We want an air-driven swing-arm sprue picker for small horizontal injection moulding machines. Our dealers keep asking for one. Their customers are small moulding shops where somebody still opens the gate and pulls the sprue out by hand. We'd build about 300 a year. Dealers want to sell it at around 4,500 euros, so it has to leave our door for under 2,000. They fit and repair it themselves, so spares should be things they can order anywhere.

It carries 2 kg at the tip and has a 550 mm vertical stroke, reaching at least 250 mm below the top of the fixed platen. Sprues stand 170 to 320 mm in front of the platen face and need pulling about 80 mm along the press before they lift clear. The mould shouldn't wait more than 1.5 s. The sprue is then put down beside the press, on whichever side the customer likes, up to 90 degrees out, and sometimes has to be turned 90 degrees first. Some customers will add suction tooling. It bolts to the platen top with six M8 screws: two rows 100 mm apart, at 25, 75 and 115 mm behind the platen face. Cranes pass overhead, so stay under 1.55 m above the platen. Two people lift it up there, so 42 kg at most. The fitter must get it out of the way for a mould change without unbolting it.

Supply is air at 0.5 MPa and 230 V, 36 W. Press signals follow Euromap 12. If air or power fails, the arm must not fall into the mould or drop what it holds. We have lathes, mills, welding, sheet metal work, powder coating and an assembly bench. Foundries, forges, moulders, extruders, spring makers, grinders, gear cutters and board houses all work for us.

The designer's answer:

## What the press asks for

One cycle has five moves: down, along the press to the sprue, grip, back, up. Then the head swings out. Each move needs only two end positions, so air cylinders run between stops, and dealers can buy most of these parts anywhere.

Estimated masses are 2.8 kg for the descending arm and 5.9 kg for its carriage. With 2 kg of payload, 4.8 kg goes up and down and at most 10.7 kg moves along the beam. The longest lever is the fully lowered tip, 922.5 mm from the swing axis.

## Choosing the three motions

| Choice | Taken | Alternative, and why it loses |
|---|---|---|
| Swing | 50 mm cylinder on a crank | Rack and pinion: 43 N m from the same piston (982 N) needs a 44 mm pitch radius. That is an 88 mm pinion on a 76 mm wide column |
| Travel along the press | Deep extruded beam with rollers | Two cantilevered 20 mm shafts: 105 N at 444 mm tilts them 3.2 mrad, which moves the lowered tip 3 mm |
| Descent guide | Hollow 20 mm shaft beside the cylinder | The 10 mm piston rod alone: 29 N of payload inertia bends it 16 mm at 550 mm; the shaft bends 1.3 mm |
| Descent stages | One | Telescopic: lower when stowed, but a single stage already fits under the crane |
| Valve cover | Vacuum-formed | Injection moulded: a tool for a 256 x 190 x 119 mm cover, spread over 300 a year, works against the cost limit |

## Getting over the mould and out of the way

A 125 x 75 x 4 mm box post stands on a 12 mm foot. On it the column turns 90 degrees by hand, until one of its two dogs meets a stop post. An index plunger finds the working position and a lever clamps it. A 250 N hand at 196 mm gives 49 N m. The 14 mm lever sees 250 x 171 / 269 = 159 MPa at the nut's rim.

The column is an aluminium casting. With 6 to 8 mm walls it holds about 1.2 litres of metal: 3.2 kg in aluminium, 8.6 kg in iron. Iron would use up the whole margin under the 42 kg limit.

## Swinging to either side

The crank pin sits 22 mm off centre. The cylinder's lever is 336 x 22 / 278 = 27 mm at home and 54 mm fully out, giving 26 and 53 N m outward at 0.5 MPa. Returning, the rod side gives 855 N, so 23 and 47 N m. At home the beam and carriage hang to one side; 15.5 kg at 80 mm would be 12 N m. Fully out and lowered, the payload asks 18 N m. The arm would add 25 N m if all its mass sat at the tip: 43 against 53.

The crank slot curves about the cylinder's lower pivot. Moving the pin changes the swing from 90 to about 50 degrees and leaves home upright.

The 30 mm shaft runs in a 6006 and a 6005 bearing, 84.5 mm apart. With the carriage at its far end, the 105 N of carriage, arm and payload puts 51 N m on the front bearing: 19 MPa in the shaft and about 0.7 kN on the bearing, before the beam's own weight.

## Pulling the sprue off

The beam is 122 mm deep and 578 mm long. Its 3.5 mm face wall alone is about eleven times as stiff as the two shafts. Hardened 10 mm rods lie in its grooves. Four grooved rollers run on them, the lower two on eccentric bushes that take out play.

A 20 mm cylinder gives 157 N back and 132 N forward over 90 mm. Its rod is clamped in a block that slides in a T-slot, so the forward end can be set from 130 to 360 mm in front of the platen face.

## Down and up inside the mould's open time

The 25 mm cylinder lifts with 206 N against 47 N of weight. Its lines are 8 x 5 mm tube, because a 4 mm bore has only 64% of the area.

The arm lands on a 40 mm absorber. At 2.85 m/s the empty arm brings 11 J and the cylinder and weight add 11 J, so the mean force is about 555 N; I design for 600 N. The upper absorber takes 20 J. With full payload, 2.5 m/s gives 15 + 2.4 J, but full speed would give 22 J. Heavy loads are therefore throttled. They are also lowered through the slow-descent valve, because at full speed a loaded arm would land with about 780 N.

One shaft cannot stop the tool from twisting. The piston rod, 42 mm away, does that through the tool block.

## Gripping and turning

A 32 mm piston closes both jaws. Allowing 62 N for the opening spring, (346 - 62) / 2 x 14 / 42.5 = 47 N at each tip. At a friction of 0.6 that holds 56 N against 19.6 N of weight.

The wrist actuator gives 1.8 N m. A payload centred in the jaws hangs 26 mm off its axis, which asks 0.5 N m with the arm level. Two 6902 bearings carry the side load, so the actuator only turns.

## When the air goes

Pilot check valves shut the air in the swing and descent cylinders, and a check keeps the jaws closed. A spring-extended pin catches the raised arm.

Without a check valve, suction cups would let go as soon as the ejector stops. The ejector therefore has one, and needs its own blow-off to release the part. That takes a ninth output, and air from an outlet on the manifold that no valve there switches.

## Materials and processes at 300 a year

| Pieces | Material | Process, and what it asks |
|---|---|---|
| Foot, post, flange, chain bracket | S235 | Laser or saw, weld, powder coat; room for fillets |
| Column, arm holder | A356 | Sand cast; 1.5 degree draft, 2 mm machining stock |
| Beam | 6063-T6 | Extruded; open grooves whose lips are rolled over the rods |
| Swing bracket, carriage, blocks, band, gripper body | 6061-T6 | Milled; related bores in one set-up |
| Swing shaft, pivot pins, jaws | 42CrMo4 | Turned or milled; shaft journals ground |
| Swivel seat and plate, king bolt, roller bushes | C45 | Turned |
| Valve tray, control box, lid, chain guards | DC01 | Laser cut and folded |
| Conduit and service brackets | Stainless 304 | Laser cut, the conduit's also folded; left bare |
| End cap, pendant shells | ABS | Injection moulded; drafted walls |
| Valve cover | ABS | Vacuum-formed and routed; sides lean 3 degrees |

Cylinders (all but the gripper's), valves, bearings, rollers, absorbers, switches and the power supply are bought.

## Tubes and cables

Six solenoid valves and the ejector with its own two ride on the head, which keeps their lines short. A 28 mm conduit loops to the carriage. Four 4 mm tubes and a 3 mm lead then lie side by side in a chain 21 mm wide inside, and drop through the guide shaft's 14 mm bore.

## Building and servicing it

The base is welded first, then come swivel, column, shaft, beam and swing cylinder. The carriage rolls on from the beam's open end. The arm and gripper are built on the bench and bolted on with two M8 screws; valve box and control box follow. The control box's fixing screws are reached through plugged holes with its wiring in place.

## Check against the brief

- **Payload 2 kg:** static grip met; in motion to be tested. By friction alone the jaws hold it up to 56 / 2 - 9.8 = 18 m/s² when the lift starts or the arm lands, and 56 / 2 + 9.8 = 38 m/s² at the top stop. Over that absorber's 15 mm, a full load must arrive at about 1 m/s; over the lower one's 40 mm, at 1.2 m/s. Unthrottled, the lift could start at (206 - 47) / 4.8 = 33 m/s², so the speed controller must keep it under 18, or the jaws need more force.
- **Stroke 550 mm:** met. **Reach below platen 250 mm:** met with the arm set low, 305 mm; set highest, it reaches only 205 mm.
- **Sprue at 170 to 320 mm, 80 mm pull:** met, 130 to 360 mm and 90 mm. At the nearest settings the rear stop must shorten the pull so that the wrist clears the platen.
- **Open time 1.5 s:** to be tested; estimate 0.24 + 0.15 + 0.05 + 0.15 + 0.37 = 0.96 s, or about 1.2 s with a full load raised at 1 m/s.
- **Either side, up to 90 degrees; 90 degree turn:** met; the crank pin clamps 22 mm to either side of centre, and the wrist's stops are 90 degrees apart. **Suction tooling:** ejector and distributor fitted; the cup frame is made for each mould.
- **Height 1.55 m:** met, 1.275 m, or 1.375 m with the arm set highest.
- **Mass 42 kg:** 35 kg nominal; the parts estimate is 37 kg, to be weighed.
- **M8 pattern; mould change without unbolting:** met. Six holes lie at 25, 75 and 115 mm, in rows 100 mm apart; turned aside, the arm stays 168 - 101 = 67 mm behind the platen face.
- **Spares from anywhere:** partly met. Valves, bearings and most cylinders are standard; the kick cylinder's long rod, the gripper and the circuit boards are not (step 3).
- **0.5 MPa; 230 V:** met; the forces above are taken at 0.5 MPa, and the supply accepts 100 to 240 V. **36 W:** to be tested; the supply puts out at most 24 V x 1.5 A = 36 W, and its own losses come on top. The loads must be added up, and cut if the total passes 36 W.
- **Euromap 12:** to be tested, once the signals are checked against the standard; the press plug isn't in the model yet. **Air and power failure:** not met. The jaws let go when the trapped air is lost (step 1), suction cups when the vacuum behind the check valve has leaked away (step 2). The arm's own hold is to be tested.
- **2,000 euros:** not costed; parts and hours must be priced before release. Bought cylinders, the formed cover and hard stops serve it.

One weak spot stays open: the kick, the wrist and the bottom of the descent are timed, with no switch. Each needs an end switch, unless the buyer agrees to do without (step 3). One I accept: the control box and chain guards are too limp to tumble, so their blanks are brushed by hand. One I don't accept: the jaws stay shut only while trapped air lasts.

## Next steps

The model that follows has neither step 1 nor step 3. All three steps hold up its release.

1. Let a spring shut the jaws and air open them, through a valve that vents without power. Whether a spring that keeps 47 N at each tip fits, and air can overcome it, has to be worked out.
2. Test how long a trial cup frame holds 2 kg on the vacuum that the ejector's check valve shuts in. Each mould's own frame gets the same test when it is fitted.
3. Try a stock kick cylinder with a screwed-on rod extension, and ask the buyer whether gripper and boards may be spares that only we supply, and whether the kick, the wrist and the bottom of the descent may do without end switches.

design.py (build123d, millimetres) builds the pieces and their assembly, and ends with product, the parts list, where each made piece names the folder of its shop programs. Its other words: bodies: what moves as one, the first standing still; joins: how the copies of a body hold; joints: a tree, each at 0 in the pose drawn; stops: copies that meet at the end of a range; loops: pins that close a linkage; followers: pushed along until they touch; springs: their two ends; cables: drawn only; order: each copy with the way it comes from, and how far; show: about six seconds of the product at work; stands: false if it is held, hung or bolted down; mounted: what a wall, door or bench holds; along: threaded on before the wire is fixed; slings: cloth or cord fast to two bodies; edge: stands at a table's edge; part_of: the larger machine; yearly: how many are made in a year; spec: the ratings, loads, sizes and flows of such a product; drives: what moves each axis; tools: tool points with their payload. Part 1 of 5:

FILE: design.py
"""Air-driven swing picker for sprues: swivel base, swing head, kick carriage, descent arm, wrist and gripper."""
import collections
import functools
import math

from build123d import *


X, Y, Z = Vector(1, 0, 0), Vector(0, 1, 0), Vector(0, 0, 1)
CUT = Mode.SUBTRACT
PITCH = {3: 0.5, 4: 0.7, 5: 0.8, 6: 1, 8: 1.25, 10: 1.5, 12: 1.75, 16: 2}
CLEAR = {3: 3.4, 4: 4.5, 5: 5.5, 6: 6.6, 8: 9}
MOULD_WALL, MOULD_DRAFT = 2.5, 1
LEAD = 0.5  # lead-in chamfer of bores and shaft ends
FINE = 1.5  # pitch of the fine threads
G18, G18_PITCH = 9.7, 0.907  # G1/8 air port
PRESS = 0.02  # dowel holes are reamed so much under size, or so much over where the dowel slips in
CLINCH = {3: (4.2, 6.3, 1.5), 4: (5.4, 7.9, 2)}  # hole, body and height of the self-clinching nuts

# ---- Axes and pose. On the head x runs along the beam, y across it and z up the arm.
SWING_Z, TIP_DROP = 617, 372.5
SWIVEL_POSE, SWIVEL_RANGE = 80, 90
LOCK_POSE, LOCK_RANGE = 8, 31  # the lever locks well short of its slot's end
SWING_POSE, SWING_RANGE = 68, 90
ARM_X, ARM_NEAR, ARM_SPAN = -348, -208, 320
KICK, DESCENT, WRIST_RANGE, GRIP_STROKE, LATCH_STROKE = 90, 550, 90, 4, 9

# ---- Base
PLATEN_FACE = -168
FOOT_X, FOOT_W, PLATE_T = (-158, 32), 125, 12
FOOT_HOLES = [(PLATEN_FACE + x, y) for x in (25, 75, 115) for y in (-50, 50)]  # for M8 platen bolts
BASE_H = 220
POST_W, POST_H, POST_WALL, POST_R, POST_LEAN, POST_TOP_X = 125, 75, 4, 8, 10, -2  # fillet welds of leg 3 all round
POST_L = (BASE_H - 2 * PLATE_T) / math.cos(math.radians(POST_LEAN))
LEVER_Z, LEVER_D, LEVER_REACH, LEVER_SLOT = 186, 14, 196, (66, 17)
LEVER_SOCKET, LEVER_SEAT, LEVER_THREAD, LEVER_FLATS = 14.1, -9, 10, (12, 10)  # the whole bar lies across the nut, and its stub only keeps it there
FLANGE_W, LUG_W, STOP_R, STOP_D = 122, 26, 91, 16
SEAT_HOLES = [(x, y) for x in (-47, 47) for y in (-51, 51)]
SWIVEL_D, SWIVEL_T, SEAT_D, SEAT_T = 160, 20, 152, 10
PILOT_D, PILOT_H, SPIGOT_D, KING_PIN_R = 66, 3, 44, 15
KING_HOLES = [tuple((X * KING_PIN_R).rotate(Axis.Z, 36 * k))[:2] for k in range(10)]  # the hole that is pinned sets where the lever locks
INDEX_AT, INDEX_THREAD, INDEX_PIN, INDEX_STROKE = tuple((X * 70).rotate(Axis.Z, 108))[:2], 10, 5, 5  # index plunger for the working position
DOG_W, DOG_H, DOG_OUT, DOG_SCREWS = 24, 18, 96, (-6, 6)
DOG_OFFSET = math.degrees(math.asin((DOG_W + STOP_D) / 2 / STOP_R))
DOG_ANGLES = (90 - DOG_OFFSET, 90 + SWIVEL_RANGE + DOG_OFFSET)
DOG_Z = BASE_H + 11
SEAT_STEPS = [(PILOT_D - 0.4, PILOT_H), (SEAT_D, SEAT_T), (SPIGOT_D - 0.06, 9.5)]
SWIVEL_STEPS, SWIVEL_BORE = [(SWIVEL_D, SWIVEL_T - 0.5)], [(SEAT_D + 1, SEAT_T - 0.5), (SPIGOT_D, SWIVEL_T - SEAT_T)]
KING_STEPS, KING_THREAD, KING_BORE = [(16, 43), (58, 9)], 26, 16.5
LOCK_STEPS = [(50, 42)]
LEVER_STEPS = [(LEVER_THREAD, 11), (7.7, 3), (LEVER_D, LEVER_REACH - LEVER_SEAT)]
STOP_STEPS = [(STOP_D, 22)]

# ---- Column
FOOT_Z = BASE_H + SWIVEL_T
COLUMN_HALF, COLUMN_REAR, COLUMN_WALL, COLUMN_FLANGE = 38, 55, 6, 14
COLUMN_FRONT = [(-62, FOOT_Z + 8), (-59, 410), (-42, 523), (-20, SWING_Z + 8)]
COLUMN_HOLES = [(x, y) for x in (-41, 41) for y in (-55, 55)]
COLUMN_PINS, COLUMN_PIN_D, COLUMN_PIN_UP = [(22, 55), (-22, -55)], 6, 6  # dowels into the swivel plate
GREASE_AT, GREASE_NOTCH, GREASE_OUT = (0, -69), 20, 16  # a screw stands in the swivel's grease hole, and is turned in to press the grease through
STOCK, DRAFT = 2, 1.5  # machining stock and draft of the sand castings
HEAD_D, HEAD_FRONT = 78, -47
Bearing = collections.namedtuple("Bearing", "bore d w inner lip")  # the seals lie between the diameters inner and lip
MAIN_BEARING, REAR_BEARING = Bearing(30, 55, 13, 38.2, 48), Bearing(25, 47, 12, 32, 41)  # 6006-2RS and 6005-2RS
MAIN_SEAT, REAR_SEAT = MAIN_BEARING.d + 0.02, REAR_BEARING.d + 0.02  # H7: the main bearing lies between shoulder and cap, and the rear one floats
CAP_SPIGOT, CAP_RECESS, CAP_T, CAP_PCD, CORE_D, CORE_ROOM = 1.9, 2.5, 4, 65, 41, 52
CAP_HOLES = [(CAP_PCD / 2 * math.sin(math.radians(a)), CAP_PCD / 2 * math.cos(math.radians(a))) for a in (0, 120, 240)]
BEARING_X = (HEAD_FRONT + 2, COLUMN_REAR - 3 - REAR_BEARING.w)
MAIN_SHOULDER = BEARING_X[0] + MAIN_BEARING.w
TAIL_Z, TAIL_FACE, TAIL_SPOT = 281, -59, 28
GLAND_Y, REAR_GLANDS = 8, (320, 396)
BOX_SCREWS, ACCESS_D = [(-14, 272), (-14, 440), (18, 378)], 10  # reached through plugged holes, with the box fully wired
FILTER_X, FILTER_Y, FILTER_Z = 22, 80, 409
FILTER_SCREWS = [(FILTER_X + x, FILTER_Z + 50) for x in (-18, 18)]
CAP_STEPS, CAP_BORE = [(MAIN_BEARING.d - 0.1, CAP_SPIGOT), (HEAD_D - 2, CAP_T)], 44
CHECK_SIZE, CHECK_PORTS, CHECK_SCREWS = (32, 44, 16), (-8, 8), (-10, 10)  # pilot check valves shut the air in the swing and descent cylinders
SWING_CHECK = (-20, COLUMN_HALF, 360)  # low on the column, under all that swings
SWING_CHECK_SCREWS = [Vector(SWING_CHECK) + X * x for x in CHECK_SCREWS]

# ---- Swing drive
BRACKET_X, ARM_FACE = (-84, -52), -74
HUB_D, KEY, KEY_DEPTH, KEY_RISE = 30, (8, 7, 22), 4, 3.3  # parallel key DIN 6885
HANGER_X, HANGER_T = 62, 3
SHAFT_X, SHAFT_FILLET, SHAFT_FLAT, SHAFT_FLAT_L, SHAFT_TAP = BRACKET_X[0] + 1, 1, 10.3, 4, 20.5  # the flat clocks the tray hanger
MAIN_JOURNAL, REAR_JOURNAL = (MAIN_BEARING.bore + 0.01, 15), (REAR_BEARING.bore + 0.01, 17)  # k5; the rear one ends 1 inside its ring
SHAFT_STEPS = [(HUB_D - 0.02, BRACKET_X[1] - SHAFT_X), (42, HEAD_FRONT - BRACKET_X[1]), (37, BEARING_X[0] - HEAD_FRONT), MAIN_JOURNAL, (29.5, 64), REAR_JOURNAL, (23, 13), (17.8, 3), (20, 12)]
END_WASHER_STEPS, END_WASHER_BORE = [(42, 6)], 10.5  # it holds the bracket against the shaft's collar
SPACER_L = BEARING_X[1] - MAIN_SHOULDER
SPACER_STEPS, SPACER_BORE = [(37, SPACER_L - 2), (31, 2)], [(30.5, SPACER_L - 5), (25.3, 5)]
COLLAR_STEPS, COLLAR_BORE = [(32, HANGER_X - BEARING_X[1] - REAR_BEARING.w)], 23.3
SWING_X, SWING_SHUT, CRANK_Y, SLOT_Y, SLOT_W = -97, 278, 22, 75, 10.5
SWING_BORE, SWING_OD, SWING_ROD, SWING_BANDS, SWING_PORTS = 50, 60, 18, (76, 160), (50, 182)
SWITCH_TURN = 60  # the reed switches sit behind the barrel, out of the arm's way
HUB_EDGE, HUB_CHAMFER, WING_Z, CLAMP_Y, CLAMP_SEAT, SLIT = -40, SHAFT_FILLET + 0.2, -34, -27, 16, 2
TRAY_SCREWS, CONDUIT_SCREWS = [(50, 28), (70, 28)], [(90, 36), (106, 36)]
TAIL_STEPS = [(13.95, 18.3), (25, TAIL_FACE - SWING_X - 9), (9.2, 3), (12, 12)]
CRANK_STEPS = [(11.95, 16.3), (24, ARM_FACE - SWING_X - 8), (10, 34)]
PIN_FLATS, PIN_FLAT_L, CRANK_THREAD = 21, 10, 15


def on_slot(y):
    """The crank slot curves about the tail pin, so the arm hangs plumb at home wherever the crank is set."""
    return y, TAIL_Z - SWING_Z + math.sqrt(SWING_SHUT ** 2 - y ** 2)


def swing_reach(angle):
    """From the tail pin to the crank pin."""
    return Vector(0, *on_slot(CRANK_Y)).rotate(Axis.X, angle) + Z * (SWING_Z - TAIL_Z)


CRANK_ANGLE, SLOT_ANGLE = (math.degrees(math.asin(y / SWING_SHUT)) for y in (CRANK_Y, SLOT_Y))
SWING_STROKE, SWING_OUT = (swing_reach(a).length - SWING_SHUT for a in (SWING_RANGE, SWING_POSE))

# ---- Beam
BEAM_L, BEAM_FACE, BEAM_MID, BEAM_HALF, BEAM_BACK, BEAM_BELLY = 578, 50, 36, 61, 80, 112
BEAM_TIP = BRACKET_X[0] - BEAM_L
FLUTE_HALF, FLUTE_W, FLUTE_DEPTH = 38, 8, 1.2  # two flutes run along the face and on over the end cap
TRACK_D, TRACK_Y, TRACK_HALF = 10, 60, 59
T_HALF, T_MOUTH, T_WIDE, T_LIP, T_FLOOR = 50, 8.2, 13, 77.5, 71.5  # slot for M6 T-nuts
SLOT_Z = BEAM_MID + T_HALF
BEAM_PORTS = [(62, BEAM_MID + 42), (62, BEAM_MID - 42), (100, BEAM_MID + 16), (100, BEAM_MID - 16)]
BEAM_PINS, BEAM_PIN_D, BEAM_PIN_IN = [(56, BEAM_MID + s * 49.5) for s in (1, -1)], 5, 8  # dowels into the swing bracket
GROOVE_OPEN, LIP_RIDGE = 10.1, (1, 0.75)  # the rods' grooves as extruded, before their lips are rolled down
END_CAP_H, END_CAP_RIM, END_CAP_SEAT, END_CAP_RECESS, END_CAP_HOLE = 19, 7, 4, 13.6, 8.4  # for DIN 923 M6 shoulder screws

# ---- Carriage and kick, from the arm's centre line
CARRIAGE_X, CARRIAGE_Y, CARRIAGE_Z = (-55, 62), (38, 48), (-62, 138)
ROLLER_D, ROLLER_W, ROLLER_BORE, ROLLER_REACH, ROLLER_X, ECCENTRIC = 35, 16, 12, 20.65, (-32, 44), 0.6  # LFR5201-10
ROLLERS = [(x, BEAM_MID + s * (TRACK_HALF + ROLLER_REACH)) for s in (1, -1) for x in ROLLER_X]
ROLLER_SCREWS = [(x + ECCENTRIC * (z < 0), z) for x, z in ROLLERS]
BUSH_STEPS, BUSH_BORE, BUSH_FLATS = [(19, TRACK_Y - ROLLER_W / 2 - CARRIAGE_Y[1]), (ROLLER_BORE - 0.02, ROLLER_W - 0.5)], 8.1, 17
ROLLER_SINK = 5
HEIGHT_X, HEIGHT_BOLTS, HEIGHT_SLOT = -32, (-27, 53), 9
HEIGHT_HOLES = [(HEIGHT_X, HEIGHT_BOLTS[0] + 20 * k) for k in range(7)]  # the row sets the arm's height
GUIDE_X, GUIDE_PINS, GUIDE_PIN_D, GROOVE_W, GROOVE_DEPTH = 10, (-30, 60), 6, 6.1, 5
NOSE_T, NOSE_SCREWS, NOSE_TAP, NOSE_SINK = 10, (107, 120, 133), 11.5, 11.2
NOSE_X = CARRIAGE_X[0] - NOSE_T
KICK_Y, KICK_Z, KICK_L, KICK_OD, KICK_ROD, KICK_OUT, KICK_PORTS = 103, 122, 188, 26, 8, 138, (20, 180)
NOSE_D, NOSE_HOLE = 22, 22.25  # M22x1.5 nose of the round cylinders, ISO 6432
BLOCK_X, BLOCK_Y, BLOCK_Z, BLOCK_SEAT, BLOCK_CLAMP = (-122, -92), (BEAM_BACK, 119), (77, 142), 113, 134
TENON_DEPTH, T_NUT_L, BUFFER_BORE, BLOCK_CHAMFER = 2, 20, 14, 4
BUFFER_Z, BUFFER_STROKE, BUFFER_X = 99, 15, (-179, -80)
REAR_STOP_STEPS = [(14, 12.5)]
REAR_STOP_X = -252
BUMPER_AT, BUMPER_D, BUMPER_L, BUMPER_STUD = (89, 88), 14, 14, 8  # it lands on the rear stop

# ---- Arm
HOLDER_X, HOLDER_Y, HOLDER_Z, HOLDER_PARTING = (-54, 60), (22, CARRIAGE_Y[0]), (-165, 122), 30
HOLDER_POCKETS = [(-22, -4, -150, -70), (-22, -4, -58, 70), (22, 50, -118, -70), (22, 50, -58, 55), (-44, -4, 104, 114), (22, 50, 104, 114)]
BOSS_HALF, BOSS_TOP, SHAFT_Y, SHAFT_D, SHAFT_BORE, SHAFT_Z = 21, -55, -42, 20, 14, (-190, 545)
BUSHING_D, BUSHING_L, KEEPER = 32, 42, (13.5, -26.5)  # LM20UU
SLEEVE_STEPS, SLEEVE_BORE = [(BUSHING_D - 0.2, BOSS_TOP - HOLDER_Z[0] - 2 * BUSHING_L)], 25
SHOCK_Y, SHOCK_LUG, SHOCK_HALF, SHOCK_Z, SHOCK_TIP, SHOCK_STROKE = -82, (-121, -89), 19, (-235, -72), -5, 40
LUG_LEDGE, LUG_ROOM = SHOCK_Y + 20, 18  # room for the absorber's nut to turn
ASCENT_AT, ASCENT_Z, ASCENT_THREAD, ASCENT_LOCK = (-11.5, -19), (-157, -72), 45, 12  # the up-stroke's absorber, inside the holder's boss
LIFT_OD, LIFT_L, LIFT_ROD, LIFT_PORTS = 31, 622, 10, ((13, 28), (610, 50))
LIFT_TUBE = 8  # the descent's lines are soft polyurethane 8 x 5
PORT_WALL = 2.5  # round the tube, in a valve's built-in push-in port
NOSE_LOCK = (BOSS_HALF, 0, BOSS_TOP - 11)  # a set screw keeps the cylinder from unscrewing
BAND_Z, BAND_H, BAND_X, BAND_SEAT, BAND_FOOT, BAND_PLAY = 86, 16, 24, 15, 20.5, 0.4  # its foot stands on a milled pad
STROKE_STOP_Z, STROKE_STOP_H, STROKE_STOP_HALF, STROKE_SCREW_Y, STROKE_SCREWS = SHOCK_TIP - SHOCK_STROKE + DESCENT, 32, 12, -68, (8, 24)
STOP_CHAMFERS = (4, 8)  # under and over its nose
RING_R, CHAIN_ARM_T, TIE_D, TIE_ALONG, GUSSET = 16, 8, 3, 24, (18, 12)  # a hole in the chain arm takes a tube tie
CHAIN_X, CHAIN_W, CHAIN_H, CHAIN_SIDE, CHAIN_PITCH, CHAIN_TOP = 43.5, 26, 18, 2.5, 19, 658
CHAIN_PLATE_X, CHAIN_PLATE_Y, CHAIN_PLATE_Z, CHAIN_PLATE_T = (29, 61), -93, (523, 597), 4
CHAIN_FOOT, CHAIN_HEAD = (75, 90), (551, 566)
GUIDE_Z, GUIDE_T = (66, 358), 1.5
GUARD_X, GUARD_Y, GUARD_Z, GUARD_T, GUARD_SCREWS = 24, -3, (-145, 107), 1.2, (-105, -10)
SERVICE_T, SERVICE_EDGE, SERVICE_SCREWS = 3, 76, [(x, -140) for x in (28, 48)]  # its edge passes the swing cylinder at the arm's nearest setting
LATCH_AT, UP_SWITCH_AT, GLAND_AT, CONDUIT_THREAD, CONDUIT_D = (-10, -194), (18, -180), (55, -186), 28, 28  # PG21
TOOL_Z, TOOL_BACK, TOOL_NOSE, TOOL_HALF, TOOL_CLAMP_Y = (SHAFT_Z[0], -170), 24, -68, 17, -58
LATCH_RAMP, LATCH_RAMP_DEPTH, LATCH_RAMP_END = 30, 8, -6  # the rising block pushes the latch's pin back
VACUUM_Y, VACUUM_T, VACUUM_INLET = -36, 11, -18  # distributor for four cups; the cups' frame, which is set up for each mould, is left off

# ---- Wrist: the actuator only turns a spindle, which has its own bearings and stops
WRIST_X, WRIST_D, WRIST_H, WRIST_SHAFT, WRIST_FLATS, WRIST_SINK = 26, 50, 42, 8, 6, 10
WRIST_BOLTS = [tuple((X * 19).rotate(Axis.Z, a))[:2] for a in (0, 120, 240)]
WRIST_HOLES = [(WRIST_X + x, y) for x, y in WRIST_BOLTS]
WRIST_BEARING, SHIM_T, HOUSING_H, HOUSING_TAP = Bearing(15, 28, 7, 19.2, 24), 2, 20, 9.5  # 6902-2RS
HOUSING_STEPS = [(WRIST_D, HOUSING_H)]
WRIST_SEAT = WRIST_BEARING.d - 0.01  # K7
HOUSING_BORE = [(WRIST_SEAT, WRIST_BEARING.w), (24.5, SHIM_T), (WRIST_SEAT, HOUSING_H - WRIST_BEARING.w - SHIM_T)]
HOUSING_Z = TOOL_Z[0] - WRIST_H - HOUSING_H
TANG, TANG_IN, TANG_PLAY, DRIVE_SLOT, SPINDLE_TAP = (14, 10, 4.5), 4, 0.06, (11, WRIST_FLATS + 0.1, 7), 9.5
SPINDLE_STEPS = [(WRIST_BEARING.bore - 0.01, TANG_IN + 2 * SHIM_T + 2 * WRIST_BEARING.w), (19, 2.5)]
WRIST_STOP_R, WRIST_PIN_D, WRIST_PIN_IN, STOP_BUSH, REBATE_H = 21, 4, 6, (8, 5.5), 4.5

# ---- Gripper, from its top face, fitted to the wrist as in use
TOOL_BRACKET_T, GRIP_SPIGOT, GRIP_SINK = 12, 2, 5
GRIP_Z = HOUSING_Z - SHIM_T - TOOL_BRACKET_T
CUP_SCREWS = (-8, 8)  # M5 holes for the suction cups' frame
GRIP_R, JAW_GAP, NECK_W, NECK_B, NECK_Z = 3, 12.3, 26, 40, -36
GRIP_W, GRIP_B, GRIP_H, GRIP_BORE, GRIP_FLOOR, GRIP_ROD, GRIP_THROAT = 40, 50, 74, 32, -32, 12, -48
GRIP_SCREWS, GRIP_TAP, GRIP_PORT, GRIP_VENT = [(x, y) for x in (-14, 14) for y in (-19, 19)], 10.5, -30, -6
GRIP_SWITCH = -13.5  # the switch is set to see the piston only when the jaws shut on nothing
RELIEF_D, RELIEF_Z, RELIEF_RAMP = 33.5, -16.5, 30  # the piston's seal passes the cross holes untouched
JAW_T, JAW_Y, JAW_Z, JAW_HUB, JAW_PIN, CROSS_PIN, FORK = 12, 14, -64, 5.5, 4, 4, 6.4
JAW_L = TIP_DROP + GRIP_Z + JAW_Z  # at 0.5 MPa each jaw presses with 47 N at its tip and 58 N at the middle of its teeth
JAW_TILT = math.degrees(math.atan(GRIP_STROKE / 2 / JAW_Y))
TOOTH_PITCH, TOOTH_H = 3, 1.35  # V-grooves both ways leave points that bite along and across the sprue
TOOTH_ROWS, TOOTH_FILES, TOOTH_RUN_OUT = [-JAW_L + TOOTH_PITCH * k for k in range(1, 7)], (-TOOTH_PITCH, 0, TOOTH_PITCH), -17
PISTON_Z = -72
PISTON_STEPS = [(GRIP_ROD - 0.06, 30), (9.4, 2), (GRIP_ROD - 0.06, 8), (16, 4), (GRIP_BORE - 0.08, 3), (28.5, 2.7), (GRIP_BORE - 0.08, 5.8)]
SPRING_D, SPRING_WIRE, SPRING_PRELOAD, SPRING_SEAT, SPRING_POCKET = 20, 1.8, 10, 20.5, 4  # it stands in a pocket at each end
SPRING_L = SPRING_POCKET - PISTON_Z - sum(length for _, length in PISTON_STEPS)

# ---- Valve box
TRAY_Z, TRAY_T = 45, 2
COVER_X, COVER_MID, COVER_HALF, COVER_Z, COVER_WALL, COVER_R, COVER_DRAFT = (-49, 207), 19, 95, (47.5, 166), 2, 9, 3
COVER_EAVE, COVER_TOP_HALF, COVER_NOSE_HALF, COVER_CHEEK, COVER_BROW, COVER_RIDGE = 116, 70, 49, 0, 103, 8
COVER_SHOULDER, COVER_CROWN_HALF = (78, 148), 44
COVER_SCREW_X, COVER_SCREW_Z, COVER_HOLE = (32, 181), 60, 5.5
COVER_WINDOW, COVER_OVAL, COVER_DIMPLE, DIMPLE_DEPTH = (60, 115, 76, 87), (175, -2, 104, 40), (141, 26), 3
COVER_WAY = 26  # notch for the tubes that go to the conduit
MANIFOLD_AT, MANIFOLD_L, VALVE_PITCH, VALVES = (72, 56), 136, 16, 7
MANIFOLD_SCREWS = [(x, 0) for x in (-62, 62)]
EJECTOR_AT, EJECTOR_SCREWS = (88, -57), [(x, 0) for x in (-30, 30)]
SLOW_AT, SLOW_H, SLOW_SCREWS = (181, 0), 111, [(0, y) for y in (-10, 10)]
SLOW_SIZE, SLOW_CHECK_Z, SLOW_PORTS = (26, 36), 66, {"fast": (-7, 38), "slow": (7, 38), "cylinder": (0, 60), "pilot": (0, 84)}
SLOW_TUBES = {"fast": LIFT_TUBE, "slow": 6, "cylinder": LIFT_TUBE, "pilot": 6}
HANGER_SCREWS = [(80, y) for y in (-14, 14)]
TRAY_GLANDS, TRAY_UNIONS = [(176, -46), (150, 14)], [(116, MANIFOLD_AT[1]), (162, 80), (190, 80)]
CONDUIT_FOLD, CONDUIT_TURN, CONDUIT_Z, CONDUIT_OUT, CONDUIT_T = 118, 53, (41, 85), 28, 3

# ---- Control box, across x and up z
BOX_BACK, BOX_T, LID_Y, LID_T = 35, 1.5, -38, 1.2
LID_OUTLINE = [(COLUMN_REAR, 256), (188, 256), (188, 452), (160, 500), (COLUMN_REAR, 500)]
WINDOW, WINDOW_SCREWS, WINDOW_T, WINDOW_BAR_T = (107, 141, 326, 422), (319, 429), 2, 3
WINDOW_X = (WINDOW[0] + WINDOW[1]) / 2
VENTS = [(74 + 22 * i, 477 + 5 * j) for i in range(4) for j in range(3)] + [(74 + 22 * i, 263 + 5 * j) for i in range(5) for j in range(2)]
BLANK_X, BLANK_Y, BLANK_SCREWS = (66, 136), (-30, 14), [(x, y) for x in (71, 106, 131) for y in (-21, 7)]
LID_SCREWS = [(146, 0), (108, -30)]
TOP_GLANDS = (80, 112, 142)
SUPPLY_AT, SUPPLY_SIZE, SUPPLY_HOLES = (119, 322), (82, 99, 30), [(0, -54), (0, 54)]  # a 36 W supply with two mounting ears
BOARD_T, BOARD_EDGE = 1.6, 5
BOARDS = {"control": (92, 92), "relay": (116, 156), "io": (104, 48), "pendant": (90, 66)}
RELAY_NOTCH = (25, -64, 56)  # it leaves the supply's terminals and the rear glands open
SOCKETS = {  # where the plugs sit on each board
    "control": {"swing out": (-30, 40), "swing home": (-28, 32), "air": (-39, 32), "outputs": (-10, 38), "inputs": (14, 38), "pendant": (30, 20), "link": (-6, 23)},
    "relay": {"supply": (14, -70), "link": (-25, 68), "press": (27, 68)},
    "io": {"outputs": (30, -4), "inputs": (30, -16), **{f"valve {k}": (-35 + 10 * k, 19) for k in range(8)},
           **{name: (-35 + 14 * k, -18) for k, name in enumerate(("arm up", "grip", "vacuum", "blow-off"))}},
    "pendant": {"cable": (-20, -27), "reset": (8, -27), "power": (27, -27), "stop": (39, 12), "display": (-4, 28), "keypad": (0, 21)},
}
CONTROL_AT, RELAY_AT, IO_AT, STANDOFF_H, POST_SPACER = (121, 430), (WINDOW_X - 1, 356), (80, -20), 8, 35

# ---- Pendant, its back on the control box
PENDANT_AT, PENDANT_TILT, PENDANT_W, PENDANT_L, PENDANT_H = (183, 338), 35, 110, 228, 36
PENDANT_SPLIT = 12
PENDANT_SCREWS = [(x, y) for x in (-44, 44) for y in (-103, 103)]
MAGNET, EYE_X, EYE_T = (76, 16, 3), 20, 2
MAGNET_Y = (-85, 85, 45)  # the third lies against the box
EYE_SCREWS = [(EYE_X + x, PENDANT_L / 2 - 11) for x in (-6, 6)]
DISPLAY_Y, DISPLAY_HOLES, KEYPAD_Y, ESTOP_Y, PENDANT_BOARD_Y = 40, [(x, y) for x in (-46.5, 46.5) for y in (-27.5, 27.5)], -45, 90, -38
ROCKER_X, PENDANT_GLAND_X, PENDANT_END_Z, RESET_AT = 27, -22, 22, (-30, 88)


# ---------------------------------------------------------------- features
def block(xs, ys, zs, mode=Mode.ADD):
    add(Solid.make_box(xs[1] - xs[0], ys[1] - ys[0], zs[1] - zs[0], Plane((xs[0], ys[0], zs[0]))), mode=mode)


def rod(d, at, way, length, mode=Mode.ADD):
    add(Solid.make_cylinder(d / 2, length, Plane(at, z_dir=way)), mode=mode)


def boss(d, at, way, length, mode=Mode.ADD):
    """A drafted cone that starts d across and widens along way."""
    add(Solid.make_cone(d / 2, d / 2 + length * math.tan(math.radians(MOULD_DRAFT)), length, Plane(at, z_dir=way)), mode=mode)


def hole(d, spots, way, depth, lead=0):
    """Holes from the spots along way; lead chamfers their mouths."""
    cuts = [Solid.make_cylinder(d / 2, depth, Plane(at, z_dir=way)) for at in spots]
    add(cuts, mode=CUT)
    if lead:
        add([Solid.make_cone(d / 2 + lead, d / 2, lead, Plane(at, z_dir=way)) for at in spots], mode=CUT)


def tapped(size, spots, way, depth):
    """Blind threads, drilled three pitches deeper."""
    hole(size, spots, way, depth)
    hole(core(size), spots, way, depth + 3 * PITCH[size])


def dowel_holes(d, spots, way, depth, jig=False):
    """Blind reamed holes for a dowel that goes in so deep; the drill goes further. In the jig the reamer runs on to 0.5 from the drill's point."""
    hole(d, spots, way, depth + (1.5 if jig else 1))
    hole(pilot(d), spots, way, depth + 2)
    if jig:
        add([Solid.make_cone(pilot(d) / 2, 0, 0.3 * pilot(d), Plane(Vector(at) + way * (depth + 2), z_dir=way)) for at in spots], mode=CUT)


def pilot(d):
    """The stock drill before a reamer."""
    return round((d - 0.25) * 20) / 20


def vee(start, end, way, depth, angle=45):
    """A V-groove whose root runs from start to end and which opens along way."""
    start, run = Vector(start), Vector(end) - Vector(start)
    side = way.cross(run).normalized() * depth * math.tan(math.radians(angle))
    add(Solid.extrude(Face(Wire.make_polygon([start, start + way * depth + side, start + way * depth - side])), run), mode=CUT)


def spanner_flats(across, zs):
    for xs in ((across / 2, 20), (-20, -across / 2)):
        block(xs, (-20, 20), zs, CUT)


def core(size, pitch=None):
    """The stock drill for a thread."""
    return round(size - (pitch or PITCH[size]), 1)


def hexagon(flats, z0, z1):
    add(Solid.extrude(Face(Wire.make_polygon([Vector(flats / math.sqrt(3), 0, z0).rotate(Axis.Z, 60 * k) for k in range(6)])), Z * (z1 - z0)))


def outline(points):
    """A face from corners (a, b) or (a, b, radius)."""
    face = Face(Wire.make_polygon([p[:2] for p in points]))
    for p in points:
        if len(p) > 2:
            face = face.fillet_2d(p[2], [min(face.vertices(), key=lambda v: math.dist((v.X, v.Y), p[:2]))])
    return face if face.normal_at().Z > 0 else -face


def plate(xs, ys, r=0):
    return outline([(x, y, r) if r else (x, y) for x, y in ((xs[0], ys[0]), (xs[1], ys[0]), (xs[1], ys[1]), (xs[0], ys[1]))])


def slot(length, width, angle=0):
    with BuildSketch() as face:
        SlotOverall(length, width, rotation=angle)
    return face.face()


def both(size):
    return -size / 2, size / 2


def contour(steps, inside=False):
    """(radius, z) along a row of (diameter, length) steps, with a lead-in on each free corner."""
    points, z, out = [], 0, -1 if inside else 1
    for k, (d, length) in enumerate(steps):
        drops = [out * (d - steps[n][0]) / 2 if 0 <= n < len(steps) else 9 for n in (k - 1, k + 1)]
        grooved = [0 < n < len(steps) - 1 and steps[n][0] < min(steps[n - 1][0], steps[n + 1][0]) and steps[n][1] < 5 for n in (k - 1, k + 1)]
        first, last = (LEAD if drop > LEAD + 0.1 and not groove else 0 for drop, groove in zip(drops, grooved))
        points += [(d / 2 - out * first, z), (d / 2, z + first)] if first else [(d / 2, z)]
        z += length
        points += [(d / 2, z - last), (d / 2 - out * last, z)] if last else [(d / 2, z)]
    return points


def height(steps):
    return sum(length for _, length in steps)


def turned(steps, bore=None):
    """The half section of a turned piece along z; bore is one diameter or steps."""
    inner = contour(bore if isinstance(bore, list) else [(bore, height(steps))], True) if bore else [(0, 0), (0, height(steps))]
    return Plane.XZ * outline(contour(steps) + inner[::-1])


def inset(points, by):
    """An anticlockwise polygon with each side moved in by its own amount."""
    sides = []
    for p, q, d in zip(points, points[1:] + points[:1], by):
        along = (Vector(*q) - Vector(*p)).normalized()
        sides.append((Vector(*p) + Z.cross(along) * d, along))
    return [tuple(a + u * ((b - a).cross(v).Z / u.cross(v).Z))[:2] for (a, u), (b, v) in zip(sides[-1:] + sides[:-1], sides)]


def flange_plane(t, fold):
    """The underside of a flange: x along the fold from its end, y outward. The inside radius is t."""
    p, q, _, angle = fold
    back = (Vector(*p) - Vector(*q)).normalized()
    centre = Vector(*q, 2 * t if angle > 0 else -t)
    return Plane(centre + (Vector(*q, 0) - centre).rotate(Axis((0, 0, 0), back), angle), back, Z.rotate(Axis((0, 0, 0), back), angle))


def bend_up(t, folds):
    """Flanges (from, to, straight length, angle) on a blank that lies to the left of each fold."""
    for fold in folds:
        p, q, length, angle = fold
        back = Vector(*p) - Vector(*q)
        edge = Face(Wire.make_polygon([(*p, 0), (*q, 0), (*q, t), (*p, t)]))
        add(Solid.revolve(edge, abs(angle), Axis((*q, 2 * t if angle > 0 else -t), back if angle > 0 else -back)))
        add(Solid.make_box(back.length, length, t, flange_plane(t, fold)))


def drafted(face, ahead, behind=0):
    """A casting's block, drawn from the parting face to both sides."""
    for amount in (ahead, -behind):
        if amount:
            extrude(face if amount > 0 else -face, abs(amount), taper=DRAFT)


# ---------------------------------------------------------------- base
def make_foot():
    with BuildPart() as part:
        extrude(plate(FOOT_X, both(FOOT_W), 12), PLATE_T)
        hole(10, [(x, y, 0) for x, y in FOOT_HOLES], Z, PLATE_T)
    return part.part


def lever_slot():
    """The way for the lock lever."""
    level = (LEVER_Z - PLATE_T) / math.cos(math.radians(POST_LEAN)) + math.tan(math.radians(POST_LEAN)) * (POST_W - POST_WALL) / 2
    return Plane.YZ.offset(POST_W / 2) * Pos(0, level) * slot(*LEVER_SLOT)


def make_post():
    lean = math.tan(math.radians(POST_LEAN))
    with BuildPart() as part:
        with BuildSketch(Plane.XY.offset(-20)):
            RectangleRounded(POST_W, POST_H, POST_R)
            RectangleRounded(POST_W - 2 * POST_WALL, POST_H - 2 * POST_WALL, POST_R - POST_WALL, mode=CUT)
        extrude(amount=POST_L + 40)
        split(bisect_by=Plane((0, 0, 0), z_dir=(-lean, 0, 1)))
        split(bisect_by=Plane((0, 0, POST_L), z_dir=(lean, 0, -1)))
        extrude(lever_slot(), POST_R, dir=-X, mode=CUT)
    return part.part


def make_base_flange():
    with BuildPart() as part:
        with BuildSketch() as face:
            Circle(SWIVEL_D / 2)
            Rectangle(SWIVEL_D, FLANGE_W, mode=Mode.INTERSECT)
            add(plate(both(LUG_W), (0, STOP_R + LUG_W / 2), 8))
            fillet([v for v in face.vertices() if abs(v.Y - FLANGE_W / 2) < 0.1 and abs(v.X) < LUG_W], 10)
            Circle(PILOT_D / 2, mode=CUT)
        extrude(amount=PLATE_T)
        hole(CLEAR[8], [(x, y, 0) for x, y in SEAT_HOLES + [(0, STOP_R)]], Z, PLATE_T)
    return part.part


def make_swivel_seat():
    with BuildPart() as part:
        revolve(turned(SEAT_STEPS, KING_BORE), Axis.Z)
        hole(8, [(x, y, PILOT_H) for x, y in SEAT_HOLES], Z, SEAT_T)
        tapped(5, [(KING_PIN_R, 0, height(SEAT_STEPS))], -Z, 11)
        hole(INDEX_PIN + 0.1, [(*INDEX_AT, PILOT_H)], Z, SEAT_T)
    return part.part


def dog_holes():
    """Mouth and direction of the dogs' screws in the swivel plate."""
    return [(Vector(math.sqrt(SWIVEL_D ** 2 / 4 - y * y), y, DOG_Z + 4 - BASE_H - 0.5).rotate(Axis.Z, a), -X.rotate(Axis.Z, a)) for a in DOG_ANGLES for y in DOG_SCREWS]


def make_swivel_plate():
    with BuildPart() as part:
        revolve(turned(SWIVEL_STEPS, SWIVEL_BORE), Axis.Z)
        hole(8, [(x, y, SWIVEL_BORE[0][1]) for x, y in COLUMN_HOLES + [GREASE_AT]], Z, SWIVEL_BORE[1][1])
        hole(COLUMN_PIN_D - PRESS, [(x, y, SWIVEL_BORE[0][1]) for x, y in COLUMN_PINS], Z, SWIVEL_BORE[1][1])
        hole(INDEX_THREAD, [(*INDEX_AT, SWIVEL_BORE[0][1])], Z, SWIVEL_BORE[1][1])
        for at, way in dog_holes():
            tapped(5, [at - way], way, 11)
    return part.part


def make_dog():
    with BuildPart() as part:
        with BuildSketch():
            add(outline([(70, -DOG_W / 2), (DOG_OUT, -DOG_W / 2, 2), (DOG_OUT, DOG_W / 2, 2), (70, DOG_W / 2)]))
            Circle(SWIVEL_D / 2, mode=CUT)
        extrude(amount=DOG_H / 2, both=True)
        hole(CLEAR[5], [(DOG_OUT, y, 4) for y in DOG_SCREWS], -X, 20)
    return part.part


def make_stop_post():
    with BuildPart() as part:
        revolve(turned(STOP_STEPS, 8), Axis.Z)
    return part.part


def make_king_bolt():
    with BuildPart() as part:
        revolve(turned(KING_STEPS), Axis.Z)
        hole(6.2, [(x, y, height(KING_STEPS)) for x, y in KING_HOLES], -Z, KING_STEPS[-1][1])
    return part.part


LOCK_Z = BASE_H - PILOT_H - height(LOCK_STEPS)


def make_lock_nut():
    seat, rim = [(LEVER_SEAT, 0, LEVER_Z - LOCK_Z)], LOCK_STEPS[0][0] / 2
    with BuildPart() as part:
        revolve(turned(LOCK_STEPS, 16), Axis.Z)
        hole(LEVER_SOCKET, seat, X, rim - LEVER_SEAT)
        hole(LEVER_THREAD, seat, -X, rim + LEVER_SEAT)
    return part.part


def make_lock_lever():
    with BuildPart() as part:
        revolve(turned(LEVER_STEPS), Axis.Z)
        spanner_flats(LEVER_FLATS[0], (height(LEVER_STEPS) - LEVER_FLATS[1], height(LEVER_STEPS)))
    return part.part


# ---------------------------------------------------------------- column and swing
@functools.cache
def column_pattern():
    """The column's outside as it leaves the sand, parted at y = 0."""
    rear, top, rim = COLUMN_REAR + STOCK, FOOT_Z + COLUMN_FLANGE + STOCK, SWIVEL_D / 2
    slope, toe = math.tan(math.radians(DRAFT)), COLUMN_FRONT[0][0]
    with BuildPart() as part:
        side = [COLUMN_FRONT[0], (rear + 1, COLUMN_FRONT[0][1]), (rear + 1, COLUMN_FRONT[3][1]), COLUMN_FRONT[3], (*COLUMN_FRONT[2], 150), (*COLUMN_FRONT[1], 300)]
        drafted(Plane.XZ * outline(side), COLUMN_HALF, COLUMN_HALF)
        fillet([e for e in part.edges() if abs(e.center().Y) > COLUMN_HALF - 0.01 and top < e.center().Z < SWING_Z], 7)
        split(bisect_by=Plane.XY.offset(SWING_Z), keep=Keep.BOTTOM)
        with BuildPart() as foot:
            half = [(rim, FOOT_Z - 1.5), (rim, top), (COLUMN_HALF - 1, top + 1.1, 6), (COLUMN_HALF - 1 - 0.2, top + 9)]
            extrude(Plane.YZ * outline([(0, FOOT_Z - 1.5 - rim * slope), *half, (0, top + 10), *[(-p[0], *p[1:]) for p in half[::-1]]]), rim, both=True)
            with BuildSketch(Plane.XY.offset(FOOT_Z - 10)):
                Circle(rim)
                Polygon((toe - 1, 0), (toe - 1 + rim * slope, -rim), (rear + 2 - rim * slope, -rim), (rear + 2, 0), (rear + 2 - rim * slope, rim), (toe - 1 + rim * slope, rim),
                        align=None, mode=Mode.INTERSECT)
            extrude(amount=60, mode=Mode.INTERSECT)
        with BuildPart() as head:
            rod(HEAD_D, (HEAD_FRONT - STOCK - 1, 0, SWING_Z), X, rear + 3 - HEAD_FRONT + STOCK)
            with BuildSketch(Plane.XY.offset(SWING_Z)):
                ends = [(HEAD_FRONT - STOCK - 1 + abs(y) * slope, y) for y in (40, 0, -40)] + [(rear + 1.5 - abs(y) * slope, y) for y in (-40, 0, 40)]
                Polygon(*ends, align=None)
            extrude(amount=HEAD_D, both=True, mode=Mode.INTERSECT)
    return part.part


@functools.cache
def column_core(prints=25):
    """The hollow of the column and its bearing head, with three prints."""
    inner, rear = COLUMN_HALF - COLUMN_WALL, COLUMN_REAR - 8
    with BuildPart() as part:
        side = [(-44, FOOT_Z - prints), (rear, FOOT_Z - prints), (rear, SWING_Z - 33, 8), (-21, SWING_Z - 33, 8), (-35, 523), (-52, 410), (-54, TAIL_Z + 45), (-44, TAIL_Z + 20)]
        drafted(Plane.XZ * outline(side), inner, inner)
        fillet([e for e in part.edges() if abs(e.center().Y) > inner - 0.01], 3)
        drafted(Plane.XZ * plate((-17, 32), (SWING_Z - 45, SWING_Z)), 20, 20)
        rod(CORE_D, (HEAD_FRONT - prints, 0, SWING_Z), X, COLUMN_REAR - HEAD_FRONT + 2 * prints)
        revolve(Pos(0, 0, SWING_Z) * outline([(MAIN_SHOULDER + 6, 0), (BEARING_X[1] - 3, 0), (BEARING_X[1] - 3, CORE_ROOM / 2, 3), (MAIN_SHOULDER + 6, CORE_ROOM / 2, 3)]), Axis((0, 0, SWING_Z), X))
    return part.part


FLANGE_LEDGE = COLUMN_HALF + 7


def grease_notch():
    return Pos(GREASE_AT[0], GREASE_AT[1] - GREASE_NOTCH / 2, FOOT_Z) * slot(2 * GREASE_NOTCH, GREASE_NOTCH, 90)


def make_column():
    top = FOOT_Z + COLUMN_FLANGE
    with BuildPart() as part:
        add(column_pattern())
        add(column_core(), mode=CUT)
        block((-90, 90), (-90, 90), (FOOT_Z - 10, FOOT_Z), CUT)
        block((COLUMN_REAR, 90), (-90, 90), (FOOT_Z, 700), CUT)
        block((-90, HEAD_FRONT), (-90, 90), (SWING_Z - 45, 700), CUT)
        for ys in ((-90, -FLANGE_LEDGE), (FLANGE_LEDGE, 90)):
            block((-90, 90), ys, (top, top + 16), CUT)
        hole(REAR_SEAT, [(COLUMN_REAR - CAP_RECESS, 0, SWING_Z)], -X, COLUMN_REAR - HEAD_FRONT, LEAD)
        for x, way, depth in ((HEAD_FRONT, X, MAIN_SHOULDER - HEAD_FRONT), (COLUMN_REAR, -X, CAP_RECESS)):
            hole(MAIN_SEAT, [(x, 0, SWING_Z)], way, depth, LEAD)
            tapped(4, [(x, y, SWING_Z + z) for y, z in CAP_HOLES], way, 10)
        hole(CLEAR[8], [(x, y, FOOT_Z) for x, y in COLUMN_HOLES], Z, COLUMN_FLANGE)
        hole(INDEX_THREAD + 1, [(*INDEX_AT, FOOT_Z)], Z, COLUMN_FLANGE)
        dowel_holes(COLUMN_PIN_D + PRESS, [(x, y, FOOT_Z) for x, y in COLUMN_PINS], Z, COLUMN_PIN_UP)
        extrude(grease_notch(), COLUMN_FLANGE, dir=Z, mode=CUT)
        hole(TAIL_SPOT, [(TAIL_FACE, 0, TAIL_Z)], -X, 10)
        hole(12, [(TAIL_FACE, 0, TAIL_Z)], X, 20, LEAD)
        hole(5, [(COLUMN_REAR, y, z) for y, z in BOX_SCREWS], -X, 12)
        hole(5, [(x, COLUMN_HALF, z) for x, z in FILTER_SCREWS], -Y, 10)
        hole(4, SWING_CHECK_SCREWS, -Y, 10)
    return part.part


def make_bearing_cap():
    with BuildPart() as part:
        revolve(turned(CAP_STEPS, CAP_BORE), Axis.Z)
        hole(CLEAR[4], [(x, y, height(CAP_STEPS)) for x, y in CAP_HOLES], -Z, CAP_T, 2.25)
    return part.part


KEY_AT = sum(BRACKET_X) / 2 - SHAFT_X
SHAFT_ROOTS = [(SHAFT_STEPS[0][0], height(SHAFT_STEPS[:1])), (MAIN_JOURNAL[0], height(SHAFT_STEPS[:3]))]  # the two shoulders that carry the head's moment
FLAT_END = height(SHAFT_STEPS[:-2])


def keyway():
    return Plane.YZ.offset(HUB_D / 2 - KEY_DEPTH) * Pos(0, KEY_AT) * slot(KEY[2], KEY[0], 90)


def make_swing_shaft():
    with BuildPart() as part:
        revolve(turned(SHAFT_STEPS), Axis.Z)
        fillet([e for e in part.edges().filter_by(GeomType.CIRCLE) if any(math.dist((2 * e.radius, e.arc_center.Z), root) < 0.01 for root in SHAFT_ROOTS)], SHAFT_FILLET)
        extrude(keyway(), KEY_DEPTH, dir=X, mode=CUT)
        block((SHAFT_FLAT, 20), (-20, 20), (FLAT_END - SHAFT_FLAT_L, FLAT_END), CUT)
        tapped(10, [(0, 0, 0)], Z, SHAFT_TAP)
    return part.part

def make_end_washer():
    with BuildPart() as part:
        revolve(turned(END_WASHER_STEPS, END_WASHER_BORE), Axis.Z)
    return part.part


def make_bearing_spacer():
    with BuildPart() as part:
        revolve(turned(SPACER_STEPS, SPACER_BORE), Axis.Z)
    return part.part


def make_shaft_collar():
    with BuildPart() as part:
        revolve(turned(COLLAR_STEPS, COLLAR_BORE), Axis.Z)
    return part.part


def pivot_pin(steps):
    """Journal, collar with spanner flats, and thread."""
    with BuildPart() as part:
        revolve(turned(steps), Axis.Z)
        tapped(6, [(0, 0, 0)], Z, 12)
        spanner_flats(PIN_FLATS, (steps[0][1], steps[0][1] + PIN_FLAT_L))
    return part.part


def make_tail_pin():
    return pivot_pin(TAIL_STEPS)


def make_crank_pin():
    return pivot_pin(CRANK_STEPS)


def bracket_outline():
    top, (tip_y, tip_z) = BEAM_MID + BEAM_HALF, on_slot(SLOT_Y)
    wings = [(HUB_EDGE, -42, 12), (-tip_y - 19, tip_z + 12, 12), (-tip_y - 14, tip_z - 22, 14), (0, on_slot(0)[1] - 15, 200), (tip_y + 14, tip_z - 22, 14), (tip_y + 19, tip_z + 8, 14)]
    return Plane.YZ * outline([(BEAM_FACE - 2, top, 6), (-20, 34, 12), (HUB_EDGE, 26, 4), *wings, (92, WING_Z, 40), (117, BEAM_MID, 70), (90, top, 10)])


def crank_slot():
    with BuildSketch(Plane.YZ) as face:
        SlotArc(Edge.make_three_point_arc(on_slot(-SLOT_Y), on_slot(0), on_slot(SLOT_Y)), SLOT_W)
    return face.sketch.face()


def make_swing_bracket():
    front, rear = BRACKET_X
    with BuildPart() as part:
        extrude(Pos(front, 0, 0) * bracket_outline(), rear - front, dir=X)
        block((front, ARM_FACE), (-120, 120), (-120, WING_Z), CUT)
        extrude(Pos(front, 0, 0) * crank_slot(), rear - front, dir=X, mode=CUT)
        hole(HUB_D, [(rear, 0, 0)], -X, rear - front, HUB_CHAMFER)
        block(BRACKET_X, (0, HUB_D / 2 + KEY_RISE), both(KEY[0]), CUT)
        block(BRACKET_X, (HUB_EDGE, 0), both(SLIT), CUT)
        clamp = Vector((front + rear) / 2, CLAMP_Y, 0)
        hole(14, [clamp + Z * CLAMP_SEAT], Z, 30)
        hole(CLEAR[8], [clamp], Z, CLAMP_SEAT)
        tapped(8, [clamp], -Z, 22)
        hole(CLEAR[6], [(rear, y, z) for y, z in BEAM_PORTS], -X, rear - front)
        hole(11, [(rear, y, z) for y, z in BEAM_PORTS], -X, 7)
        dowel_holes(BEAM_PIN_D - PRESS, [(front, y, z) for y, z in BEAM_PINS], X, BEAM_PIN_IN)
        tapped(5, [(rear, y, z) for y, z in TRAY_SCREWS + CONDUIT_SCREWS], -X, 11)
    return part.part


# ---------------------------------------------------------------- beam and kick
def beam_outline():
    """The D section without its grooves."""
    with BuildSketch() as face:
        with BuildLine():
            top, low = BEAM_MID + BEAM_HALF, BEAM_MID - BEAM_HALF
            Polyline((88, top - 23), (BEAM_BACK, top - 21), (BEAM_BACK, top), (BEAM_FACE, top), (BEAM_FACE, low), (BEAM_BACK, low), (BEAM_BACK, low + 21), (88, low + 23))
            ThreePointArc((88, low + 23), (BEAM_BELLY, BEAM_MID), (88, top - 23))
        make_face()
    return face.sketch


@functools.cache
def beam_section(rolled=True):
    with BuildSketch() as face:
        add(beam_outline())
        fillet([v for v in face.vertices() if abs(v.Y - BEAM_MID) > BEAM_HALF - 1], 2)
        for s in (1, -1):
            add(Pos(BEAM_FACE, BEAM_MID + s * FLUTE_HALF) * outline([(0, -FLUTE_W / 2), (FLUTE_DEPTH, 0), (0, FLUTE_W / 2)]), mode=CUT)
            add(Pos(0, BEAM_MID + s * T_HALF) * plate((T_FLOOR, T_LIP), both(T_WIDE)), mode=CUT)
            add(Pos(0, BEAM_MID + s * T_HALF) * plate((T_FLOOR, BEAM_BACK + 1), both(T_MOUTH)), mode=CUT)
            with Locations((TRACK_Y, BEAM_MID + s * TRACK_HALF)):
                Circle((TRACK_D if rolled else GROOVE_OPEN) / 2, mode=CUT)
            if not rolled:
                add(Pos(TRACK_Y, BEAM_MID + s * (BEAM_HALF + LIP_RIDGE[1] / 2)) * plate(both(GROOVE_OPEN + 2 * LIP_RIDGE[0]), both(LIP_RIDGE[1])))
                add(Pos(TRACK_Y, BEAM_MID + s * (TRACK_HALF + TRACK_D / 2)) * plate(both(GROOVE_OPEN), both(TRACK_D)), mode=CUT)
            with Locations((BEAM_FACE, BEAM_MID + s * 52)):
                Circle(1, mode=CUT)
        # hollow and screw ports
        half = [(108, 9, 3), (94.5, 11, 3), (94, 23, 3), (96, 27, 2), (86, 35, 6), (70, 38, 3), (66, 36), (53.5, 36, 4)]
        add(outline([(p[0], BEAM_MID + p[1], *p[2:]) for p in half] + [(p[0], BEAM_MID - p[1], *p[2:]) for p in half[::-1]]), mode=CUT)
        with Locations(*BEAM_PORTS):
            Circle(core(6) / 2, mode=CUT)
    return face.sketch


def beam(section):
    with BuildPart() as part:
        extrude(Plane.YZ * section, BEAM_L, dir=-X)
        hole(6, [(0, y, z) for y, z in BEAM_PORTS], -X, 22)
        hole(6, [(-BEAM_L, y, z) for y, z in BEAM_PORTS[:2]], X, 14)
        dowel_holes(BEAM_PIN_D + PRESS, [(0, y, z) for y, z in BEAM_PINS], -X, BEAM_PIN_IN, jig=True)
    return part.part


def make_beam():
    return beam(beam_section())


def make_track_rod():
    with BuildPart() as part:
        Cylinder(TRACK_D / 2, BEAM_L - 0.5, align=(Align.CENTER, Align.CENTER, Align.MIN))
    return part.part


@functools.cache
def end_cap_dome(wall=0):
    top, low = BEAM_MID + BEAM_HALF + 3, BEAM_MID - BEAM_HALF - 3
    with BuildPart() as solid:
        with BuildSketch(Plane.YZ):
            with BuildLine():
                Polyline((76, top - wall), (BEAM_FACE + wall, top - wall), (BEAM_FACE + wall, low + wall), (76, low + wall))
                ThreePointArc((76, low + wall), (BEAM_BELLY + 1 - wall, BEAM_MID), (76, top - wall))
            make_face()
        extrude(amount=-END_CAP_H - 1, taper=MOULD_DRAFT)
        with BuildSketch(Plane.XZ):
            with BuildLine():
                Polyline((wall - END_CAP_RIM, top + 1), (1, top + 1), (1, low - 1), (wall - END_CAP_RIM, low - 1))
                ThreePointArc((wall - END_CAP_RIM, low - 1), (wall - END_CAP_H, BEAM_MID), (wall - END_CAP_RIM, top + 1))
            make_face()
        extrude(amount=-2 * BEAM_BELLY, mode=Mode.INTERSECT)
        fillet(solid.faces().sort_by(Axis.X)[0].edges(), 1 if wall else 2)
        for s in (1, -1):
            root, run = Vector(1, BEAM_FACE + FLUTE_DEPTH + wall, BEAM_MID + s * FLUTE_HALF), -X.rotate(Axis.Z, -MOULD_DRAFT) * (END_CAP_H + 2)
            vee(root, root + run, -Y, 2 * FLUTE_DEPTH, math.degrees(math.atan(FLUTE_W / 2 / FLUTE_DEPTH)))
        for y, z in BEAM_PORTS[:2]:
            boss(END_CAP_RECESS + 2.6 * wall, (-END_CAP_SEAT * (not wall), y, z), -X, END_CAP_H, CUT)
    return solid.part


def make_end_cap():
    with BuildPart() as part:
        add(end_cap_dome())
        add(end_cap_dome(MOULD_WALL), mode=CUT)
        hole(END_CAP_HOLE, [(0, y, z) for y, z in BEAM_PORTS[:2]], -X, END_CAP_H)
    return part.part


def make_carriage():
    front, back = CARRIAGE_Y
    with BuildPart() as part:
        (x0, x1), (z0, z1) = CARRIAGE_X, CARRIAGE_Z
        extrude(Plane.XZ.offset(-back) * outline([(x0, z0, 8), (x1, z0, 8), (x1, z1, 8), (x0, z1)]), back - front)
        hole(8, [(x, front, z) for x, z in ROLLER_SCREWS], Y, back - front, ROLLER_SINK)
        hole(8, [(x, front, z) for x, z in HEIGHT_HOLES], Y, back - front)
        hole(GUIDE_PIN_D - PRESS, [(GUIDE_X, front, z) for z in GUIDE_PINS], Y, back - front)
        tapped(5, [(x0, (front + back) / 2, z) for z in NOSE_SCREWS], X, NOSE_TAP)
    return part.part


def make_roller_bush():
    with BuildPart() as part:
        revolve(turned(BUSH_STEPS, BUSH_BORE), Axis.Z)
    return part.part


def make_eccentric_bush():
    with BuildPart() as part:
        revolve(turned(BUSH_STEPS), Axis.Z)
        hole(BUSH_BORE, [(ECCENTRIC, 0, 0)], Z, height(BUSH_STEPS))
        for ys in ((BUSH_FLATS / 2, 20), (-20, -BUSH_FLATS / 2)):
            block((-20, 20), ys, (0, BUSH_STEPS[0][1]), CUT)
    return part.part


def nose_outline():
    front, top = CARRIAGE_Y[0] - 2, CARRIAGE_Z[1] + 2
    return Plane.YZ * outline([(front, 99, 2), (50, 99, 3), (53, 102, 4), (82, 102, 4), (82, 81, 2), (BLOCK_Y[1], 81, 3), (BLOCK_Y[1], top, 6), (front, top, 2)])


def make_nose_plate():
    with BuildPart() as part:
        extrude(nose_outline(), NOSE_T)
        hole(NOSE_HOLE, [(0, KICK_Y, KICK_Z)], X, NOSE_T)
        hole(CLEAR[5], [(0, sum(CARRIAGE_Y) / 2, z) for z in NOSE_SCREWS], X, NOSE_T, (NOSE_SINK - CLEAR[5]) / 2)
        hole(4, [(0, *BUMPER_AT)], X, NOSE_T)
    return part.part


def kick_block_outline():
    (y0, y1), (z0, z1) = BLOCK_Y, BLOCK_Z
    return Plane.YZ * outline([(y0, z0), (y1, z0), (y1, z1, 5), (y0, z1, 5)])


def make_kick_block():
    (y0, y1), z1, length = BLOCK_Y, BLOCK_Z[1], BLOCK_X[1] - BLOCK_X[0]
    with BuildPart() as part:
        extrude(kick_block_outline(), length)
        for x, way in ((BLOCK_CHAMFER, -X), (length - BLOCK_CHAMFER, X)):
            vee((x, y0, z1), (x, y1, z1), way, BLOCK_CHAMFER)
        block((0, length), (y0, y0 + TENON_DEPTH), (SLOT_Z - T_MOUTH / 2, SLOT_Z + T_MOUTH / 2), CUT)
        hole(KICK_ROD, [(length, KICK_Y, KICK_Z)], -X, length, LEAD)
        hole(BUFFER_BORE, [(length, KICK_Y, BUFFER_Z)], -X, length)
        block((0, length), (KICK_Y - SLIT / 2, KICK_Y + SLIT / 2), (KICK_Z, z1), CUT)
        hole(11, [(length / 2, y1, z) for z in (BLOCK_CLAMP, SLOT_Z)], -Y, y1 - BLOCK_SEAT)
        hole(CLEAR[6], [(length / 2, y1, SLOT_Z)], -Y, y1 - y0)
        hole(CLEAR[6], [(length / 2, y1, BLOCK_CLAMP)], -Y, y1 - KICK_Y)
        hole(6, [(length / 2, KICK_Y, BLOCK_CLAMP)], -Y, KICK_Y - y0)
    return part.part


def make_rear_stop():
    with BuildPart() as part:
        revolve(turned(REAR_STOP_STEPS, CLEAR[6]), Axis.Z)
    return part.part


# ---------------------------------------------------------------- arm
@functools.cache
def holder_pattern():
    """The arm holder as it leaves the sand, parted within its plate."""
    (x0, x1), (z0, z1), slope = HOLDER_X, HOLDER_Z, math.tan(math.radians(DRAFT))

    def lug(half, y, zs, root):
        grow = slope * (root - y)
        with BuildPart() as solid:
            with BuildSketch(Plane.XY.offset(zs[0] - 10)):
                with BuildLine():
                    Polyline((-half, y), (-half - grow, root), (half + grow, root), (half, y))
                    ThreePointArc((half, y), (0, y - half), (-half, y))
                make_face()
            extrude(amount=zs[1] - zs[0] + 20)
            grow += slope * half
            extrude(Plane.YZ * outline([(y - half - 1, zs[0]), (root, zs[0] - grow), (root, zs[1] + grow), (y - half - 1, zs[1])]), 40, both=True, mode=Mode.INTERSECT)
        return solid.part

    with BuildPart() as part:
        face = Plane.XZ.offset(-HOLDER_PARTING) * outline([(x0, z0 + 25, 12), (x0 + 30, z0 - 4.5, 12), (x1 + STOCK, z0 - 4.5, 8), (x1 + STOCK, z1, 12), (x0, z1, 14)])
        drafted(face, HOLDER_PARTING - HOLDER_Y[0], HOLDER_Y[1] + STOCK - HOLDER_PARTING)
        fillet(part.faces().sort_by(Axis.Y)[0].edges(), 2)
        add(lug(BOSS_HALF, SHAFT_Y, (z0 - 1.5, BOSS_TOP + STOCK), HOLDER_PARTING))
        add(lug(SHOCK_HALF, SHOCK_Y, (SHOCK_LUG[0], SHOCK_LUG[1] + 1.5), SHAFT_Y))
        extrude(Plane.XZ.offset(-HOLDER_Y[0]) * Pos(0, BAND_Z) * plate(both(2 * BAND_X + 11), both(BAND_H + 1), 3), HOLDER_Y[0] - BAND_FOOT + STOCK, taper=8)
        for a, b, c, d in HOLDER_POCKETS:
            extrude(Plane.XZ.offset(-HOLDER_Y[1] - STOCK) * plate((a, b), (c, d), 4), 8, taper=8, mode=CUT)
    return part.part
